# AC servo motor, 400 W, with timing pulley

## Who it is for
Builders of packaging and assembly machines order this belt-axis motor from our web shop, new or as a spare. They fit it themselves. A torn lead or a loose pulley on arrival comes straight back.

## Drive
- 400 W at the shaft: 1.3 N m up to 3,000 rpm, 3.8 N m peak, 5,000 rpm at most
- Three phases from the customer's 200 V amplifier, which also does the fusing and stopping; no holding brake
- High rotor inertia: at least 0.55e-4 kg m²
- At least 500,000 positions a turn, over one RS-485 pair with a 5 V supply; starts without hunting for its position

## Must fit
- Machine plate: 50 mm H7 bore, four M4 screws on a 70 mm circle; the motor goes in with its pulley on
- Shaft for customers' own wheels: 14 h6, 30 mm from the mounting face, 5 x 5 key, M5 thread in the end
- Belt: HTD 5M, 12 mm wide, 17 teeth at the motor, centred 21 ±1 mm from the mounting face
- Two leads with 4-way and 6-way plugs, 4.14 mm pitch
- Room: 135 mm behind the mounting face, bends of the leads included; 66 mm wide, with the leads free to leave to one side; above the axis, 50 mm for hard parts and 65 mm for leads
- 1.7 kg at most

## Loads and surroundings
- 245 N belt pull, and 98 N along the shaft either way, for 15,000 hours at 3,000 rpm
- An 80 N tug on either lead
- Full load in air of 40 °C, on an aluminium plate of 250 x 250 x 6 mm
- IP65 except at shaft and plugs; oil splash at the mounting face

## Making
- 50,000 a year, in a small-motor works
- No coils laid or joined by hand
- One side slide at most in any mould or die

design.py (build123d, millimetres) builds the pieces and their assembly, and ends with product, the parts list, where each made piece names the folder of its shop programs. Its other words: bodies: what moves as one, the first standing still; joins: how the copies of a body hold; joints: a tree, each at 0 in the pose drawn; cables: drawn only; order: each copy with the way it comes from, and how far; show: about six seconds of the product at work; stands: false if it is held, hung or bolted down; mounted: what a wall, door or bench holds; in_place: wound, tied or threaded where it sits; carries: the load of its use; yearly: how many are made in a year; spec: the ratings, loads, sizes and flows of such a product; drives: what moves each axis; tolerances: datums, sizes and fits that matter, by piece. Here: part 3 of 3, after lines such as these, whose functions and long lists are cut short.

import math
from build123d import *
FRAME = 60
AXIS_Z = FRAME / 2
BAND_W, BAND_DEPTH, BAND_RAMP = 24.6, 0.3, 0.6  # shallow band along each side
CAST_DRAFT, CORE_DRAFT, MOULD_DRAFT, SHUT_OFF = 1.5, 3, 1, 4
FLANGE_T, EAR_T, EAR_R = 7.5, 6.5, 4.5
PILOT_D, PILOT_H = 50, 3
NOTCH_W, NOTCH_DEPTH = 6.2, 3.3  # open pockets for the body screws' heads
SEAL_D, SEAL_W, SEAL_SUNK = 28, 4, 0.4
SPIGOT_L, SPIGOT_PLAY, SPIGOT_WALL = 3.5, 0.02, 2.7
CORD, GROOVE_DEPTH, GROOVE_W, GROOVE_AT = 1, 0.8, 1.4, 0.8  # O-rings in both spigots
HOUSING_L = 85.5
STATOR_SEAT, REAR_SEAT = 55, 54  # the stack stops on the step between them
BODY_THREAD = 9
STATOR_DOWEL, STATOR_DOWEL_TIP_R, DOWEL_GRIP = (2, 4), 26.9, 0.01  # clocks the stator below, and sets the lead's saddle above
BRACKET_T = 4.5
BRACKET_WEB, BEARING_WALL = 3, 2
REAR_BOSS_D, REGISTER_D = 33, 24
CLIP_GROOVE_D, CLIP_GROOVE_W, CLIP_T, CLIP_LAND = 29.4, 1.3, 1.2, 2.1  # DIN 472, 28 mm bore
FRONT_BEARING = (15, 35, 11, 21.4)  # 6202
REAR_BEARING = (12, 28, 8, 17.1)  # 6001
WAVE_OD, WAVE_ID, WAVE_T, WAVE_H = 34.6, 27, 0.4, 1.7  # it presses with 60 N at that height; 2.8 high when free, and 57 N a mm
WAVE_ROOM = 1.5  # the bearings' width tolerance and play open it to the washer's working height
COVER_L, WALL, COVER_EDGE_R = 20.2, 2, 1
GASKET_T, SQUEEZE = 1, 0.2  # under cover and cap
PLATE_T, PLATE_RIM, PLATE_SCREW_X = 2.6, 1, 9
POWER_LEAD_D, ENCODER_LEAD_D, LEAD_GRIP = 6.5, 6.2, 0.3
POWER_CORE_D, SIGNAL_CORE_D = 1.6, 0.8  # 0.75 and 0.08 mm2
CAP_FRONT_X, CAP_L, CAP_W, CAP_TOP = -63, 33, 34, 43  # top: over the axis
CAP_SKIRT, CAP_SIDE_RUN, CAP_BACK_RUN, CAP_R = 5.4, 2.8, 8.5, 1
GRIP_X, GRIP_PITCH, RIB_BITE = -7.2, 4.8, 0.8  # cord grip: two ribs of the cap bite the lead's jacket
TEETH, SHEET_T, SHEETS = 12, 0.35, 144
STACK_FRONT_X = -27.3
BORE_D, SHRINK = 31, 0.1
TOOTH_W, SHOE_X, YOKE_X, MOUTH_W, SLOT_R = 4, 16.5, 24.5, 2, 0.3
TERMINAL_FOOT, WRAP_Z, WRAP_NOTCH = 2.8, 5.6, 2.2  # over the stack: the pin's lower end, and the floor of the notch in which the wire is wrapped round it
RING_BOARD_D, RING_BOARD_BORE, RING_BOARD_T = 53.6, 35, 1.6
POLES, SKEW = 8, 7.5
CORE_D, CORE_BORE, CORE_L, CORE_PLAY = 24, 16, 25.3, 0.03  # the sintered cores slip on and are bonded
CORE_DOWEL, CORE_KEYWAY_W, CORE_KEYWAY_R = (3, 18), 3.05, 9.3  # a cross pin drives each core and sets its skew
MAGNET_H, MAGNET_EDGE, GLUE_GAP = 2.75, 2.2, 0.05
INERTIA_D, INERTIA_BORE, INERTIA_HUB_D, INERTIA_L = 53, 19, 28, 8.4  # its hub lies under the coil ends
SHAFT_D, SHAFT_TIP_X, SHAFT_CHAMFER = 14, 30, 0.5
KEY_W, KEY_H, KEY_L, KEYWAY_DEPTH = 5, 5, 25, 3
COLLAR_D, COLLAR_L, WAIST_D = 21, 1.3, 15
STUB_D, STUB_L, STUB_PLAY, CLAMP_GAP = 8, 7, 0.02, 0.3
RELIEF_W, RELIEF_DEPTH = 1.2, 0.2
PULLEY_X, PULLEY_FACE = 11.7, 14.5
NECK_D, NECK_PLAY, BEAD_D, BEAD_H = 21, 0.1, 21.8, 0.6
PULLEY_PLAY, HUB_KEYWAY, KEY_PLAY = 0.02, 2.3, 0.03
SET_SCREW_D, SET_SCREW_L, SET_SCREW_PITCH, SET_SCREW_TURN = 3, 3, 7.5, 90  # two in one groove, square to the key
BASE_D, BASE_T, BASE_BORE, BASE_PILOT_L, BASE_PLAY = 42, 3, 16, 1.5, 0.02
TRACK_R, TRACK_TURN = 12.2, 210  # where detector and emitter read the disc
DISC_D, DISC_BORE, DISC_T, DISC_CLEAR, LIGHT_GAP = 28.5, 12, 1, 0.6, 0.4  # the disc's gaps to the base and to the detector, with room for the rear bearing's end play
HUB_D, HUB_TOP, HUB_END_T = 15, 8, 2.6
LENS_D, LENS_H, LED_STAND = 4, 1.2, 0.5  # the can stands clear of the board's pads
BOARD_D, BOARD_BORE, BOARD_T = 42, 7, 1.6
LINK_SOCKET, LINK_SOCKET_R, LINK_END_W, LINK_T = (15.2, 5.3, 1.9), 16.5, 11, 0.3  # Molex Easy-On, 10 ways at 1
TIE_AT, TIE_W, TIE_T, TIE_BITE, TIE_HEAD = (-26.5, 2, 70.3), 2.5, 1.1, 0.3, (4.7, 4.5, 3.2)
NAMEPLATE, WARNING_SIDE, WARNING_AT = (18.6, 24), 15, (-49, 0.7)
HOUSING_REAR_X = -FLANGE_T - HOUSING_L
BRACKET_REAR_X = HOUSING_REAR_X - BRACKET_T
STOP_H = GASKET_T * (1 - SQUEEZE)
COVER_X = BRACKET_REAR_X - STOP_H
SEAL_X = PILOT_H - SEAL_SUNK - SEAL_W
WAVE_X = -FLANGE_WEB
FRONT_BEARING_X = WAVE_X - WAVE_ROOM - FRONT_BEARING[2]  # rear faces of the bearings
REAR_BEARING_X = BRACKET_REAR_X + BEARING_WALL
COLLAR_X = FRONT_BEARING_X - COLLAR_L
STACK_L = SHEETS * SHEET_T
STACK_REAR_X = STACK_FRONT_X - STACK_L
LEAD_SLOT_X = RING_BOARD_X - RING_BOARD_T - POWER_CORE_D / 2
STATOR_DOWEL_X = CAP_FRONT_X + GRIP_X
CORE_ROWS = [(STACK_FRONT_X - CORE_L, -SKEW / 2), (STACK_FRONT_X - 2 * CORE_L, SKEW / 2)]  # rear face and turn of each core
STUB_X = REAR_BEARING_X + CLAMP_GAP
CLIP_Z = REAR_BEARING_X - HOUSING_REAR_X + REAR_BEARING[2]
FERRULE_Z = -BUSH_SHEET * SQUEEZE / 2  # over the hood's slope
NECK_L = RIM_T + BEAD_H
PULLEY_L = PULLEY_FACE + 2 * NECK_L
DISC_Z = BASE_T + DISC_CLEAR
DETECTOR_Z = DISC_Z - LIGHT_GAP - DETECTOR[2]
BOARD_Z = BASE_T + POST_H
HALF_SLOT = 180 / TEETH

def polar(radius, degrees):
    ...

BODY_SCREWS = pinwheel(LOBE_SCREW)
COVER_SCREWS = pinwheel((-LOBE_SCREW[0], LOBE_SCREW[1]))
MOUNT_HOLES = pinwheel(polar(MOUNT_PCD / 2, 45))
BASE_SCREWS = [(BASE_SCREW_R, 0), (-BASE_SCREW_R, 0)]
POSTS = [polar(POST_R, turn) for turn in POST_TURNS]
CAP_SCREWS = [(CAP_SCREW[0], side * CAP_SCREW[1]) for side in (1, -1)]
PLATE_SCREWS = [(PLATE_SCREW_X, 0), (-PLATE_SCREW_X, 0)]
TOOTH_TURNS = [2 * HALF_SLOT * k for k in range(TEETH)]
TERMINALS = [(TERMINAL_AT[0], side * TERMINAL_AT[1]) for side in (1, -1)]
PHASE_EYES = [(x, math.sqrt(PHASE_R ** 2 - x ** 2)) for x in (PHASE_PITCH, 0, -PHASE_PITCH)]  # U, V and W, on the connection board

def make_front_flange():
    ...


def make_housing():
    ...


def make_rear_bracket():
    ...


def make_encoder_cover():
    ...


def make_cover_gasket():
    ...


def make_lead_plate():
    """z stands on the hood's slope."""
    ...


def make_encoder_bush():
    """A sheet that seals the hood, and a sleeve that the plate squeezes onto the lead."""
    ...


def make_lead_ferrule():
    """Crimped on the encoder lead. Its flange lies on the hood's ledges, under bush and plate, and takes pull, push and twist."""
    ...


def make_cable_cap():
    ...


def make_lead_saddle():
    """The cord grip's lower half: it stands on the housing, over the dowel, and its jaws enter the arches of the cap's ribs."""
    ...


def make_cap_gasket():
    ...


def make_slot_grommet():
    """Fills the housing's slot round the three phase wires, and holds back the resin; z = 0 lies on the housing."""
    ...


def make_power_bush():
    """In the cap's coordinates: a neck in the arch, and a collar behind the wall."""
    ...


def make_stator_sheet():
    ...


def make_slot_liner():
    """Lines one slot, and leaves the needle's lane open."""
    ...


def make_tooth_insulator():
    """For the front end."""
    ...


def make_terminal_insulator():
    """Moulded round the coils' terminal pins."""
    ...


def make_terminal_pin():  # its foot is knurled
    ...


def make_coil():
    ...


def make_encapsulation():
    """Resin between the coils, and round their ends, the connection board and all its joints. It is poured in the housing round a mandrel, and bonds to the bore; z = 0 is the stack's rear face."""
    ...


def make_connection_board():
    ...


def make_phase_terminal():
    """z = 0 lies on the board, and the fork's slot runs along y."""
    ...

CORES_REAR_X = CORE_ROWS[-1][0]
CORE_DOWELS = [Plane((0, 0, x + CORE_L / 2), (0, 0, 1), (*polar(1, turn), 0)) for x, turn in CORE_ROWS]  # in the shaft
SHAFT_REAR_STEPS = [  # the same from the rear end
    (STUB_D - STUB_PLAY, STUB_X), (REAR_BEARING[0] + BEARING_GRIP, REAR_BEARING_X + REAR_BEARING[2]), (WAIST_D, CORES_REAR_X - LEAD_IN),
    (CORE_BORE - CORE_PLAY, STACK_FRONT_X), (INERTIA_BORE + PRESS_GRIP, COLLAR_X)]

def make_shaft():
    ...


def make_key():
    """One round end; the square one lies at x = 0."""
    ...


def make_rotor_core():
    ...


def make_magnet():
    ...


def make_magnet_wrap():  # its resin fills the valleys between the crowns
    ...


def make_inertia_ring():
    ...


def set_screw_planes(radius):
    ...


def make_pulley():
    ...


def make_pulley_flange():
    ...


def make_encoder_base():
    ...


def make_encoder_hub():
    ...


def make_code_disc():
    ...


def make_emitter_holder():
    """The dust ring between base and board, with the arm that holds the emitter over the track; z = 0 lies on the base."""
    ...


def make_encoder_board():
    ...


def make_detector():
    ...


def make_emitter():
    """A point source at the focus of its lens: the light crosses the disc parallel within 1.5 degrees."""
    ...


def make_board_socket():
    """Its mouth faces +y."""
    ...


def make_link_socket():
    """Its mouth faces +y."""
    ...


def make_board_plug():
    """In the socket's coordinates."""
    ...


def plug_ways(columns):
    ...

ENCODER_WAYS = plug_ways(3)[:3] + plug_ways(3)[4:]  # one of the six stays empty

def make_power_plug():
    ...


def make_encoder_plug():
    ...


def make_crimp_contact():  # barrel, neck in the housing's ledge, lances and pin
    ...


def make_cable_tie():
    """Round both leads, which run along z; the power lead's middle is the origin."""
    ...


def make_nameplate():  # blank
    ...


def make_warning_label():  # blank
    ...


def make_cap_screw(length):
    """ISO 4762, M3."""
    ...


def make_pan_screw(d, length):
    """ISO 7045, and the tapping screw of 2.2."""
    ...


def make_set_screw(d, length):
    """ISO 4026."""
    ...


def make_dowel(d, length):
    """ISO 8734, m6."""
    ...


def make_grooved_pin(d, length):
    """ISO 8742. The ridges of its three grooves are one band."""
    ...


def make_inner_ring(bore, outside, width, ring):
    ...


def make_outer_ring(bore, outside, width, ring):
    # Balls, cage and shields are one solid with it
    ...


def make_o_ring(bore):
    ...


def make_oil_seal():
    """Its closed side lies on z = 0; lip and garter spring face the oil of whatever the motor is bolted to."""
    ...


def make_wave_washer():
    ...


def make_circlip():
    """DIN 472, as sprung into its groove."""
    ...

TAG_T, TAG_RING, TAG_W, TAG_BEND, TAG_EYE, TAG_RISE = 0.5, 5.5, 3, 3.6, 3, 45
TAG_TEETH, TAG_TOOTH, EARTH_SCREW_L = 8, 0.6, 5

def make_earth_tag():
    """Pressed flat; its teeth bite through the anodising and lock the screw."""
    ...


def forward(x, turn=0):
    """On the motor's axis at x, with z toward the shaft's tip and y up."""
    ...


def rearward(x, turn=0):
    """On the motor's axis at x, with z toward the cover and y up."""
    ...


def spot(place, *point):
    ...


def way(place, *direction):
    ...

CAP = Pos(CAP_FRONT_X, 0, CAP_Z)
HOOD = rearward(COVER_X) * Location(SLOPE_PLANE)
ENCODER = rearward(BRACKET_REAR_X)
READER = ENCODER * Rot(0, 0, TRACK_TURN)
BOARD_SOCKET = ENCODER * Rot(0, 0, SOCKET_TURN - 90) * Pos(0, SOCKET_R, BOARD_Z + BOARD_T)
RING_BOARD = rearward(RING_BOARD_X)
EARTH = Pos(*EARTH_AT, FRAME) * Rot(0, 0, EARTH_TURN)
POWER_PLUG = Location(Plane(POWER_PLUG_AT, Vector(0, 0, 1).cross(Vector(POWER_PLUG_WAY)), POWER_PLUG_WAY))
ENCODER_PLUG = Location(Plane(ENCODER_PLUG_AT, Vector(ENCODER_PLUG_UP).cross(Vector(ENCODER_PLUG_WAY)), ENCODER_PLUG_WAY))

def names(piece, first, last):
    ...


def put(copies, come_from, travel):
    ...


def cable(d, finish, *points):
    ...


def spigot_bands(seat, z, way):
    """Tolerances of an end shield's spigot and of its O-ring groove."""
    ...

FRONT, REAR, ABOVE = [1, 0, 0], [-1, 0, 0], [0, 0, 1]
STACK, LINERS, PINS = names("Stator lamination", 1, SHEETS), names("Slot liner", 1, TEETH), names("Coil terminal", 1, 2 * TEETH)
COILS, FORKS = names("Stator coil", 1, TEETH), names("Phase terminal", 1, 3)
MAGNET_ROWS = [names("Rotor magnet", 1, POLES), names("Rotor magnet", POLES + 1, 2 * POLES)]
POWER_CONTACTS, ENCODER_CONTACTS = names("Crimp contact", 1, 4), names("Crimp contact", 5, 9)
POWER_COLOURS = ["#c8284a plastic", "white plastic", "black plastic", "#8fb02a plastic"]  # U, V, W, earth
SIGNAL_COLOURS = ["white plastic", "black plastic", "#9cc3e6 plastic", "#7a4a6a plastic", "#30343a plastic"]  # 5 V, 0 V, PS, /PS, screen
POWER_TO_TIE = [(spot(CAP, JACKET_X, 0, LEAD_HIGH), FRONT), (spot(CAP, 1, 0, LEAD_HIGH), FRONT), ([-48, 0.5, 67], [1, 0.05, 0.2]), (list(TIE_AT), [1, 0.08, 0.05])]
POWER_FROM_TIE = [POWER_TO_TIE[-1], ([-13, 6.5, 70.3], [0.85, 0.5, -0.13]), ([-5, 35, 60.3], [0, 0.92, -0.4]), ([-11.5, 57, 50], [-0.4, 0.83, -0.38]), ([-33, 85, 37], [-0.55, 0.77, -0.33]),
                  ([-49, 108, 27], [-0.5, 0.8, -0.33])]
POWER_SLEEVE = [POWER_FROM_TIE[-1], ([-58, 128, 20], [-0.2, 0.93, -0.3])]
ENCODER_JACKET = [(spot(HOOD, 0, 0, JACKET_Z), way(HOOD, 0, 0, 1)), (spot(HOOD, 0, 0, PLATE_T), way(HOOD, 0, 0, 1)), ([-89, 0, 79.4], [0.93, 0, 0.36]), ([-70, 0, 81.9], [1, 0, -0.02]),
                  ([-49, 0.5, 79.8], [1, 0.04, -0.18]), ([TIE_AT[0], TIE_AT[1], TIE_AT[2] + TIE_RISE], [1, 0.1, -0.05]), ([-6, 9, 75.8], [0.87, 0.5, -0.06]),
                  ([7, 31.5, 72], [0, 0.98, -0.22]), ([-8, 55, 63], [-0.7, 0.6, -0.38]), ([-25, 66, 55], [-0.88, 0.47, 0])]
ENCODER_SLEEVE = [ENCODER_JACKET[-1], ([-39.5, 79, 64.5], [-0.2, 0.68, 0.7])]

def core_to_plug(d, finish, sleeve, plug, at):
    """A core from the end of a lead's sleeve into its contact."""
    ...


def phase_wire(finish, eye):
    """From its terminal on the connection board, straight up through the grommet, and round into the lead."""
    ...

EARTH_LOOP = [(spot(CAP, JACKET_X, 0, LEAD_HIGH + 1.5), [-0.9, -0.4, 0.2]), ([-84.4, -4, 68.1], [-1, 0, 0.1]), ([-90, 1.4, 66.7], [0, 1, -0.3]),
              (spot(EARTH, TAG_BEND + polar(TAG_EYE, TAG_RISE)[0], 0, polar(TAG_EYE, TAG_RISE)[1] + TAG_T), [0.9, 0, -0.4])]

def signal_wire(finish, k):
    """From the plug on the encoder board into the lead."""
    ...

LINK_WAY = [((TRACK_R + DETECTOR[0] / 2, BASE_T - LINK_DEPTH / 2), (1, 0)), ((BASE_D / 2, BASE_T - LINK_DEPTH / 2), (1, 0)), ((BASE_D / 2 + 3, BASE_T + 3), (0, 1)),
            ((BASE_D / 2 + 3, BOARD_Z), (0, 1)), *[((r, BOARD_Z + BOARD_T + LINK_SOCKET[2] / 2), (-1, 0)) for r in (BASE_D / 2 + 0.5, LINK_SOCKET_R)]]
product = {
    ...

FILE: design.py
    # Supply: the amplifier, in a cabinet of its own, takes 200 to 240 V. It stops the motor; the motor has no brake, fan or stop button.
    # The motor has no fuse either: the amplifier's breaker and its overcurrent and overload trips protect lead and winding.
    # Heat: 70 W at full load (copper 55, iron 9, friction 6), through resin and stack into the housing, and through the flange into the machine.
    # On an aluminium plate of 250 x 250 x 6 in air of 40 C the frame reaches 93 C, and the encoder board 98 C. Its chips are for 125 C and its plugs for 105 C,
    # and it sends an alarm to the amplifier at 108 C in its controller, which runs 4 C warmer than the board.
    # Power rail: three phases from the amplifier's bridge, 2.6 A rated and 11 A crest. Power plug, power lead 4 x 0.75 mm2, phase terminals, connection board, coil terminals, 12 coils in star.
    # Earth: power plug, green-yellow core, earth tag on the housing.
    # Encoder rail: 5 V, 0.12 A from the amplifier. Encoder plug, encoder lead (5 V, 0 V, RS-485 pair, screen), board plug, encoder board.
    # 3.3 V, 0.1 A from the board's regulator: controller, memory, line driver, the emitter (soldered in) and the detector (flexible link).
    # The link brings sine, cosine, index and the commutation tracks U, V and W, which give the magnets' angle within 30 electrical degrees at power-up.
    "cables": [
        cable(POWER_LEAD_D, "black rubber", *POWER_TO_TIE),
        cable(POWER_LEAD_D, "black rubber", *POWER_FROM_TIE),
        cable(POWER_LEAD_D + 0.8, "black rubber", *POWER_SLEEVE),
        *[phase_wire(finish, eye) for finish, eye in zip(POWER_COLOURS, PHASE_EYES)],
        cable(POWER_CORE_D, POWER_COLOURS[3], *EARTH_LOOP),
        *[core_to_plug(POWER_CORE_D, finish, POWER_SLEEVE[-1], POWER_PLUG, at) for finish, at in zip(POWER_COLOURS, plug_ways(2))],
        cable(ENCODER_LEAD_D, "black rubber", *ENCODER_JACKET),
        cable(ENCODER_LEAD_D + 0.8, "black rubber", *ENCODER_SLEEVE),
        *[signal_wire(finish, k) for k, finish in enumerate(SIGNAL_COLOURS)],
        *[core_to_plug(SIGNAL_CORE_D, finish, ENCODER_SLEEVE[-1], ENCODER_PLUG, at) for finish, at in zip(SIGNAL_COLOURS, ENCODER_WAYS)],
        cable(LINK_T, "#b8742a plastic", *[(spot(READER, r, 0, z), way(READER, out, 0, up)) for (r, z), (out, up) in LINK_WAY]),
    ],
    "order": [
        put("Housing-1", ABOVE, 60),
        put("Stator dowel-1", ABOVE, 10),
        {"group": "stator", "steps": [
            *[put(sheet, FRONT, 10) for sheet in STACK],  # the stack comes from the die as one
            put("Tooth insulator-1", FRONT, 10),
            {"group": "terminals", "steps": [put("Terminal insulator-1", REAR, 10), put(PINS, REAR, 10)]},  # these come from the mould as one
            put("@terminals", REAR, 10),
            put(LINERS, FRONT, 65),
            *[{"put": [coil], "in_place": "wound"} for coil in COILS],  # through the slot mouths; the needle also wraps start and finish round their pins
            {"group": "links", "steps": [put("Connection board-1", REAR, 10), put(FORKS, REAR, 10)]},
            put("@links", REAR, 10)]},
        put("@stator", FRONT, 85),  # into the housing at 200 C, with its top groove on the dowel
        # The power lead's cores are pushed down through the grommet into their terminals, and soldered through the open rear. The resin then covers every joint.
        put("Slot grommet-1", ABOVE, 10),
        put("Cap gasket-1", ABOVE, 10),
        put("Earth tag-1", ABOVE, 10),
        put("Earth screw-1", ABOVE, 10),  # tight before the resin closes round its tip
        {"put": ["Stator encapsulation-1"], "in_place": "poured"},
        put("Lead saddle-1", ABOVE, 10),
        put("Power lead bush-1", ABOVE, 15),
        {"group": "rotor", "steps": [
            put("Shaft-1", FRONT, 10),
            put("Inertia ring-1", REAR, 90),
            put("Core dowel-1", way(forward(0), *CORE_DOWELS[0].z_dir), 20),
            put("Rotor core-1", REAR, 75),
            put("Core dowel-2", way(forward(0), *CORE_DOWELS[1].z_dir), 20),
            put(MAGNET_ROWS[0], REAR, 75),
            put("Rotor core-2", REAR, 50),
            put(MAGNET_ROWS[1], REAR, 50),
            {"put": ["Rotor wrap-1"], "in_place": "wound"},
            put(["Front bearing outer ring-1", "Front bearing inner ring-1"], FRONT, 50)]},
        # The rotor is magnetised, and balanced to G2.5 in two planes: by drilling the inertia ring's rim, and with putty on the rear core.
        # The magnets pull hard: the rotor goes in between the centres of a fixture, which reach through the open housing and hold it until both end shields are on.
        put("@rotor", FRONT, 100),
        {"group": "flange", "steps": [put("Front flange-1", FRONT, 10), put("Wave washer-1", REAR, 20), put("Front O-ring-1", REAR, 15)]},
        put("@flange", FRONT, 50),
        put(names("Body screw, thread lock", 1, 4), FRONT, 20),
        {"group": "bracket", "steps": [
            put("Rear bracket-1", REAR, 10),
            put(["Rear bearing outer ring-1", "Rear bearing inner ring-1"], FRONT, 20),
            put("Circlip-1", FRONT, 10),
            put("Rear O-ring-1", FRONT, 15)]},
        put("@bracket", REAR, 20),  # a sleeve on the rear centre presses the inner ring, so the balls take no force
        put(names("Body screw, thread lock", 5, 8), REAR, 20),
        put("Oil seal-1", FRONT, 35),
        put("Cable cap-1", ABOVE, 20),
        put(names("Cap screw, thread lock", 1, 2), ABOVE, 20),
        {"group": "reader", "steps": [put("Encoder base-1", REAR, 10), put("Encoder detector-1", REAR, 15)]},  # set to the pilot under a camera, then bonded
        put("@reader", REAR, 15),
        put(names("Base screw, thread lock", 1, 2), REAR, 20),
        put("Encoder hub-1", REAR, 20),
        put("Hub screw, thread lock-1", REAR, 15),
        # The disc goes on the tightened hub. Under a camera its index is turned to the magnets, and its track is centred within 0.003 while the shaft turns
        # in its own bearings; then its glue is cured by UV light. That leaves 1 arc minute, which the board's table takes out.
        put("Encoder disc-1", REAR, 15),
        put("Emitter holder-1", REAR, 15),
        {"group": "board", "steps": [put("Encoder board-1", REAR, 10), put("Encoder emitter-1", FRONT, 10), put(["Board socket-1", "Link socket-1"], REAR, 10)]},
        put("@board", REAR, 15),
        put(names("Board screw, thread lock", 1, 3), REAR, 15),
        put("Board plug-1", way(BOARD_SOCKET, 0, 1, 0), 10),  # its lead carries plate, bush and ferrule; the plug is first passed through the hood and the gasket
        put("Cover gasket-1", REAR, 25),
        put("Encoder cover-1", REAR, 25),
        put(names("Cover screw, thread lock", 1, 4), REAR, 30),
        put("Lead ferrule-1", way(HOOD, 0, 0, 1), 15),
        put("Encoder lead bush-1", way(HOOD, 0, 0, 1), 15),
        put("Lead plate-1", way(HOOD, 0, 0, 1), 15),
        put(names("Plate screw", 1, 2), way(HOOD, 0, 0, 1), 15),
        put("Key-1", [0, 1, 0], 10),
        {"group": "pulley", "steps": [put("Pulley-1", FRONT, 10), put("Pulley flange-1", REAR, 10), put("Pulley flange-2", FRONT, 10)]},
        put("@pulley", FRONT, 25),
        put(names("Set screw, thread lock", 1, 2), [0, *polar(1, SET_SCREW_TURN)], 15),
        put(["Nameplate-1", "Warning label-1"], [0, -1, 0], 10),
        put("Power plug-1", way(POWER_PLUG, 0, 0, 1), 30),
        put(POWER_CONTACTS, way(POWER_PLUG, 0, 0, -1), 25),
        put("Encoder plug-1", way(ENCODER_PLUG, 0, 0, 1), 30),
        put(ENCODER_CONTACTS, way(ENCODER_PLUG, 0, 0, -1), 25),
        {"put": ["Cable tie-1"], "in_place": "tied"},
    ],
    "show": [{"move": {"shaft": 90}, "seconds": 0.7}, {"move": {"shaft": 180}, "seconds": 0.7}, {"move": {"shaft": -180}, "seconds": 1.4},
             {"move": {"shaft": 1080}, "seconds": 3.2, "steady": True}],
    "tolerances": {
        "Front flange": {"general": "ISO 2768-mK", "datums": [[FRAME / 2 - 2, 0, 0], [PILOT_D / 2, 0, PILOT_H / 2], [*MOUNT_HOLES[0], -EAR_T / 2]],
                         "features": [{"at": [PILOT_D / 2, 0, PILOT_H / 2], "size": "h7", "ra": 1.6},
                                      {"at": [0, 0, FRONT_BEARING_X + FRONT_BEARING[2] / 2], "size": "H6", "position": 0.03, "ra": 0.8},
                                      {"at": [SEAL_D / 2, 0, SEAL_X + SEAL_W / 2], "size": "H8", "position": 0.05, "ra": 1.6},
                                      *spigot_bands(STATOR_SEAT, -FLANGE_T, -1),
                                      {"at": [FRAME / 2 - 1, 0, -FLANGE_T], "place": 0.05},
                                      {"at": [WAVE_ID / 2, 0, WAVE_X], "place": 0.1},
                                      *[{"at": [*at, -EAR_T / 2], "position": 0.2} for at in MOUNT_HOLES]]},
        "Rear bracket": {"general": "ISO 2768-mK", "datums": [[FRAME / 2 - 1, 0, 0], spigot_bands(REAR_SEAT, 0, 1)[0]["at"], [*BODY_SCREWS[0], -BRACKET_T / 2]],
                         "features": [*spigot_bands(REAR_SEAT, 0, 1),
                                      {"at": [0, 0, CLIP_Z - REAR_BEARING[2] / 2], "size": "H6", "position": 0.03, "ra": 0.8},
                                      {"at": [0, 0, BEARING_WALL / 2 - BRACKET_T], "size": "H7", "position": 0.03, "ra": 1.6},
                                      {"at": [0, 0, CLIP_Z + CLIP_GROOVE_W / 2], "size": "H12"},
                                      {"at": [(REGISTER_D + REAR_BEARING[1]) / 4, 0, BEARING_WALL - BRACKET_T], "place": 0.02},
                                      {"at": [0, BASE_D / 2, -BRACKET_T], "place": 0.03}]},
        "Encoder base": {"general": "ISO 2768-mK", "datums": [[0, BASE_D / 2 - 2, 0], [(REGISTER_D - BASE_PLAY) / 2, 0, -BASE_PILOT_L / 2]],
                         "features": [{"at": [(REGISTER_D - BASE_PLAY) / 2, 0, -BASE_PILOT_L / 2], "size": "h7", "ra": 1.6},
                                      {"at": [*polar(TRACK_R, TRACK_TURN), DETECTOR_Z], "place": 0.07}]},
        "Encoder hub": {"general": "ISO 2768-mK", "datums": [[(STUB_D + HUB_D) / 4, 0, -BEARING_WALL], [0, 0, 0]],
                        "features": [{"at": [0, 0, 0], "size": "H7", "ra": 0.8}, {"at": [(DISC_BORE + HUB_D) / 4, 0, DISC_Z], "place": 0.02}]},
        "Stator lamination": {"general": "ISO 2768-fH", "datums": [[(SHOE_X + YOKE_X) / 2, 0, 0], [*polar((STATOR_SEAT + SHRINK) / 2, HALF_SLOT / 3), SHEET_T / 2]],
                              "features": [{"at": [*polar(d / 2, HALF_SLOT / 3), SHEET_T / 2], "size": band}  # the shrink stays 0.06 to 0.16, and loses 0.05 when hot
                                           for d, band in ((STATOR_SEAT + SHRINK, [-0.02, 0.06]), (BORE_D, [-0.04, 0.04]))]},
        "Pulley": {"general": "ISO 2768-mK", "datums": [[0, -(SHAFT_D + NECK_D) / 4, 0], [0, 0, PULLEY_L / 2]], "features": [{"at": [-(SHAFT_D + PULLEY_PLAY) / 2, 0, PULLEY_L / 2], "size": "H7", "ra": 1.6}]},
        "Housing": {"general": "ISO 2768-mK", "datums": [[*polar(FRAME / 2 - 1, 0), 0], [0, 0, -HOUSING_L / 2], [*BODY_SCREWS[0], -BODY_THREAD / 2]],
                    "features": [{"at": [STATOR_SEAT / 2, 0, -HOUSING_L / 2], "size": "H6", "ra": 1.6},
                                 {"at": [*polar(FRAME / 2 - 1, 0), -HOUSING_L], "place": 0.1},
                                 {"at": [(STATOR_SEAT + REAR_SEAT) / 4, 0, STACK_REAR_X + FLANGE_T], "place": 0.1},
                                 {"at": [0, FRAME / 2 - 1, STATOR_DOWEL_X + FLANGE_T], "d": STATOR_DOWEL[0], "size": "H7"},
                                 {"at": [REAR_SEAT / 2, 0, SPIGOT_L / 2 - HOUSING_L], "size": "H7", "position": 0.02, "ra": 1.6}]},
        "Shaft": {"general": "ISO 2768-mK", "datums": [[(FRONT_BEARING[0] + COLLAR_D) / 4, 0, FRONT_BEARING_X], [FRONT_BEARING[0] / 2, 0, FRONT_BEARING_X + FRONT_BEARING[2] / 2]],
                  "features": [{"at": [-SHAFT_D / 2, 0, PULLEY_X], "size": "h6", "position": 0.02, "ra": 0.4},
                               *[{"at": [bearing[0] / 2, 0, x + bearing[2] / 2], "size": "h5", "ra": 0.4}  # with the grip as drawn, k5
                                 for bearing, x in ((FRONT_BEARING, FRONT_BEARING_X), (REAR_BEARING, REAR_BEARING_X))],
                               *[{"at": [d / 2, 0, shoulder - 2 * RELIEF_W], "size": "h5", "ra": 0.8} for d, shoulder in SHAFT_REAR_STEPS[-2:]],
                               {"at": [(STUB_D - STUB_PLAY) / 2, 0, STUB_X - STUB_L / 2], "size": "h5", "position": 0.01, "ra": 0.8},
                               {"at": [(REAR_BEARING[0] + WAIST_D) / 4, 0, REAR_BEARING_X + REAR_BEARING[2]], "place": 0.1}]},
        **{piece: {"general": "ISO 2768-mK", "datums": [[0, bore / 2 + 2, 0], [0, 0, length / 2]], "features": [{"at": [0, 0, length / 2], "size": "H6", "ra": 1.6}]}
           for piece, bore, length in (("Rotor core", CORE_BORE, CORE_L), ("Inertia ring", INERTIA_BORE, INERTIA_L))},
    },
    "stands": False,
    "mounted": ["Front flange-1"],
    "carries": [{"on": ["Pulley-1"], "newtons": 245}],  # the belt's pull
    "spec": {
        "grams": 1430,
        "volts": 200, "watts": 400, "rpm": 5000,  # the watts are those at the shaft
        "ip": 65,  # except at the shaft and the plugs
        "mates": [["Front flange-1", "PCD 70"], ["Shaft-1", "M5"]],
        "loads": [{"joint": "shaft", "newton_metres": 3.8}, {"on": "Shaft-1", "newtons": 98, "way": FRONT, "at": [SHAFT_TIP_X, 0, AXIS_Z]}],
    },
}

if __name__ == "__main__":
    body_screw, contact = make_cap_screw(12), make_crimp_contact()
    cover_screw, plate_screw, cap_screw, base_screw, board_screw = [make_pan_screw(*size) for size in ((3, 25), (2.2, 9.5), (2.5, 10), (2.5, 8), (2, 6))]
    sheet, liner, coil = make_stator_sheet(), make_slot_liner(), make_coil()
    core, magnet, rim = make_rotor_core(), make_magnet(), make_pulley_flange()
    pin, fork, core_dowel, set_screw = make_terminal_pin(), make_phase_terminal(), make_grooved_pin(*CORE_DOWEL), make_set_screw(SET_SCREW_D, SET_SCREW_L)
    o_ring_at = GROOVE_AT + GROOVE_W / 2
    assembly = Compound(children=[
        forward(-FLANGE_T) * make_housing(),  # Housing-1
        forward(0) * make_front_flange(),  # Front flange-1
        forward(HOUSING_REAR_X) * make_rear_bracket(),  # Rear bracket-1
        *[forward(-NOTCH_DEPTH) * Pos(*at) * body_screw for at in BODY_SCREWS],  # Body screw, thread lock
        *[ENCODER * Pos(*at) * body_screw for at in COVER_SCREWS],  # Body screw, thread lock
        forward(-FLANGE_T - o_ring_at) * make_o_ring(STATOR_SEAT - 2 * CORD),  # Front O-ring-1
        forward(HOUSING_REAR_X + o_ring_at) * make_o_ring(REAR_SEAT - 2 * CORD),  # Rear O-ring-1
        forward(SEAL_X) * make_oil_seal(),  # Oil seal-1
        rearward(WAVE_X + (WAVE_H - WAVE_ROOM) / 2) * make_wave_washer(),  # Wave washer-1
        forward(FRONT_BEARING_X) * make_outer_ring(*FRONT_BEARING),  # Front bearing outer ring-1
        forward(FRONT_BEARING_X) * make_inner_ring(*FRONT_BEARING),  # Front bearing inner ring-1
        forward(REAR_BEARING_X) * make_outer_ring(*REAR_BEARING),  # Rear bearing outer ring-1
        forward(REAR_BEARING_X) * make_inner_ring(*REAR_BEARING),  # Rear bearing inner ring-1
        forward(HOUSING_REAR_X + CLIP_Z + CLIP_GROOVE_W - CLIP_T) * make_circlip(),  # Circlip-1
        Pos(STATOR_DOWEL_X, 0, AXIS_Z + STATOR_DOWEL_TIP_R) * make_dowel(*STATOR_DOWEL),  # Stator dowel-1
        *[forward(STACK_REAR_X + k * SHEET_T) * sheet for k in range(SHEETS)],  # Stator lamination
        *[forward(STACK_REAR_X + STACK_L / 2, turn) * liner for turn in TOOTH_TURNS],  # Slot liner
        forward(STACK_FRONT_X) * make_tooth_insulator(),  # Tooth insulator-1
        rearward(STACK_REAR_X) * make_terminal_insulator(),  # Terminal insulator-1
        *[forward(STACK_REAR_X, turn) * coil for turn in TOOTH_TURNS],  # Stator coil
        *[forward(STACK_REAR_X, turn) * Rot(180, 0, 0) * Pos(*at, TERMINAL_FOOT) * pin for turn in TOOTH_TURNS for at in TERMINALS],  # Coil terminal
        RING_BOARD * make_connection_board(),  # Connection board-1
        *[RING_BOARD * Pos(*eye, RING_BOARD_T) * fork for eye in PHASE_EYES],  # Phase terminal
        forward(STACK_REAR_X) * make_encapsulation(),  # Stator encapsulation-1
        forward(0) * make_shaft(),  # Shaft-1
        rearward(COLLAR_X) * make_inertia_ring(),  # Inertia ring-1
        *[forward(0) * Location(plane) * core_dowel for plane in CORE_DOWELS],  # Core dowel
        *[forward(x, turn) * core for x, turn in CORE_ROWS],  # Rotor core
        *[forward(x + GLUE_GAP, turn + 360 / POLES * k) * magnet for x, turn in CORE_ROWS for k in range(POLES)],  # Rotor magnet
        forward(CORES_REAR_X) * make_magnet_wrap(),  # Rotor wrap-1
        forward(SHAFT_TIP_X) * Location(Plane((SHAFT_D / 2 - KEYWAY_DEPTH, 0, 0), (0, 0, 1), (1, 0, 0))) * make_key(),  # Key-1

        forward(PULLEY_X) * make_pulley(),  # Pulley-1
        *[place * rim for place in (rearward(PULLEY_X + NECK_L), forward(PULLEY_X + NECK_L + PULLEY_FACE))],  # Pulley flange
        *[forward(PULLEY_X) * Location(plane) * set_screw for plane in set_screw_planes(SHAFT_D / 2 + SET_SCREW_L)],  # Set screw, thread lock
        ENCODER * make_encoder_base(),  # Encoder base-1
        *[ENCODER * Pos(*at, BASE_T) * base_screw for at in BASE_SCREWS],  # Base screw, thread lock
        READER * Pos(TRACK_R, 0, DETECTOR_Z) * make_detector(),  # Encoder detector-1
        ENCODER * make_encoder_hub(),  # Encoder hub-1
        ENCODER * Pos(0, 0, DISC_Z) * make_code_disc(),  # Encoder disc-1
        ENCODER * Pos(0, 0, HUB_TOP) * make_cap_screw(8),  # Hub screw, thread lock-1
        ENCODER * Pos(0, 0, BASE_T) * make_emitter_holder(),  # Emitter holder-1
        READER * Pos(TRACK_R, 0, BOARD_Z - LED_STAND) * Rot(180, 0, 90) * make_emitter(),  # Encoder emitter-1
        ENCODER * Pos(0, 0, BOARD_Z) * make_encoder_board(),  # Encoder board-1
        *[ENCODER * Pos(*at, BOARD_Z + BOARD_T) * board_screw for at in POSTS],  # Board screw, thread lock
        BOARD_SOCKET * make_board_socket(),  # Board socket-1
        READER * Pos(LINK_SOCKET_R, 0, BOARD_Z + BOARD_T) * Rot(0, 0, -90) * make_link_socket(),  # Link socket-1
        BOARD_SOCKET * make_board_plug(),  # Board plug-1
        rearward(BRACKET_REAR_X + GASKET_T * SQUEEZE / 2) * make_cover_gasket(),  # Cover gasket-1
        rearward(COVER_X) * make_encoder_cover(),  # Encoder cover-1
        *[rearward(COVER_X - COVER_L) * Pos(*at) * cover_screw for at in BODY_SCREWS],  # Cover screw, thread lock
        HOOD * Pos(0, 0, FERRULE_Z) * make_lead_ferrule(),  # Lead ferrule-1
        HOOD * Pos(0, 0, FERRULE_Z) * make_encoder_bush(),  # Encoder lead bush-1
        HOOD * make_lead_plate(),  # Lead plate-1
        *[HOOD * Pos(*at, PLATE_T) * plate_screw for at in PLATE_SCREWS],  # Plate screw
        Location((LEAD_SLOT_X, 0, FRAME), 90) * make_slot_grommet(),  # Slot grommet-1
        EARTH * make_earth_tag(),  # Earth tag-1
        EARTH * Pos(0, 0, TAG_T) * make_pan_screw(3, EARTH_SCREW_L),  # Earth screw-1
        Pos(CAP_FRONT_X, 0, FRAME - GASKET_T * SQUEEZE / 2) * make_cap_gasket(),  # Cap gasket-1
        CAP * Pos(GRIP_X, 0, -STOP_H) * make_lead_saddle(),  # Lead saddle-1
        CAP * make_power_bush(),  # Power lead bush-1
        CAP * make_cable_cap(),  # Cable cap-1
        *[CAP * Pos(*at, CAP_SKIRT) * cap_screw for at in CAP_SCREWS],  # Cap screw, thread lock
        POWER_PLUG * make_power_plug(),  # Power plug-1
        *[POWER_PLUG * Pos(*at) * contact for at in plug_ways(2)],  # Crimp contact
        ENCODER_PLUG * make_encoder_plug(),  # Encoder plug-1
        *[ENCODER_PLUG * Pos(*at) * contact for at in ENCODER_WAYS],  # Crimp contact
        Location(Plane(TIE_AT, (0, 1, 0), (1, 0, 0))) * make_cable_tie(),  # Cable tie-1
        rearward(COVER_X) * Pos(FRAME / 2, 0, 0) * Rot(0, 90 - MOULD_DRAFT, 0) * Pos(-(COVER_L - COVER_EDGE_R) / 2, 0, 0) * make_nameplate(),  # Nameplate-1
        Location(Plane((WARNING_AT[0], BAND_DEPTH - FRAME / 2, AXIS_Z + WARNING_AT[1]), (1, 0, 0), (0, -1, 0))) * make_warning_label(),  # Warning label-1
    ])
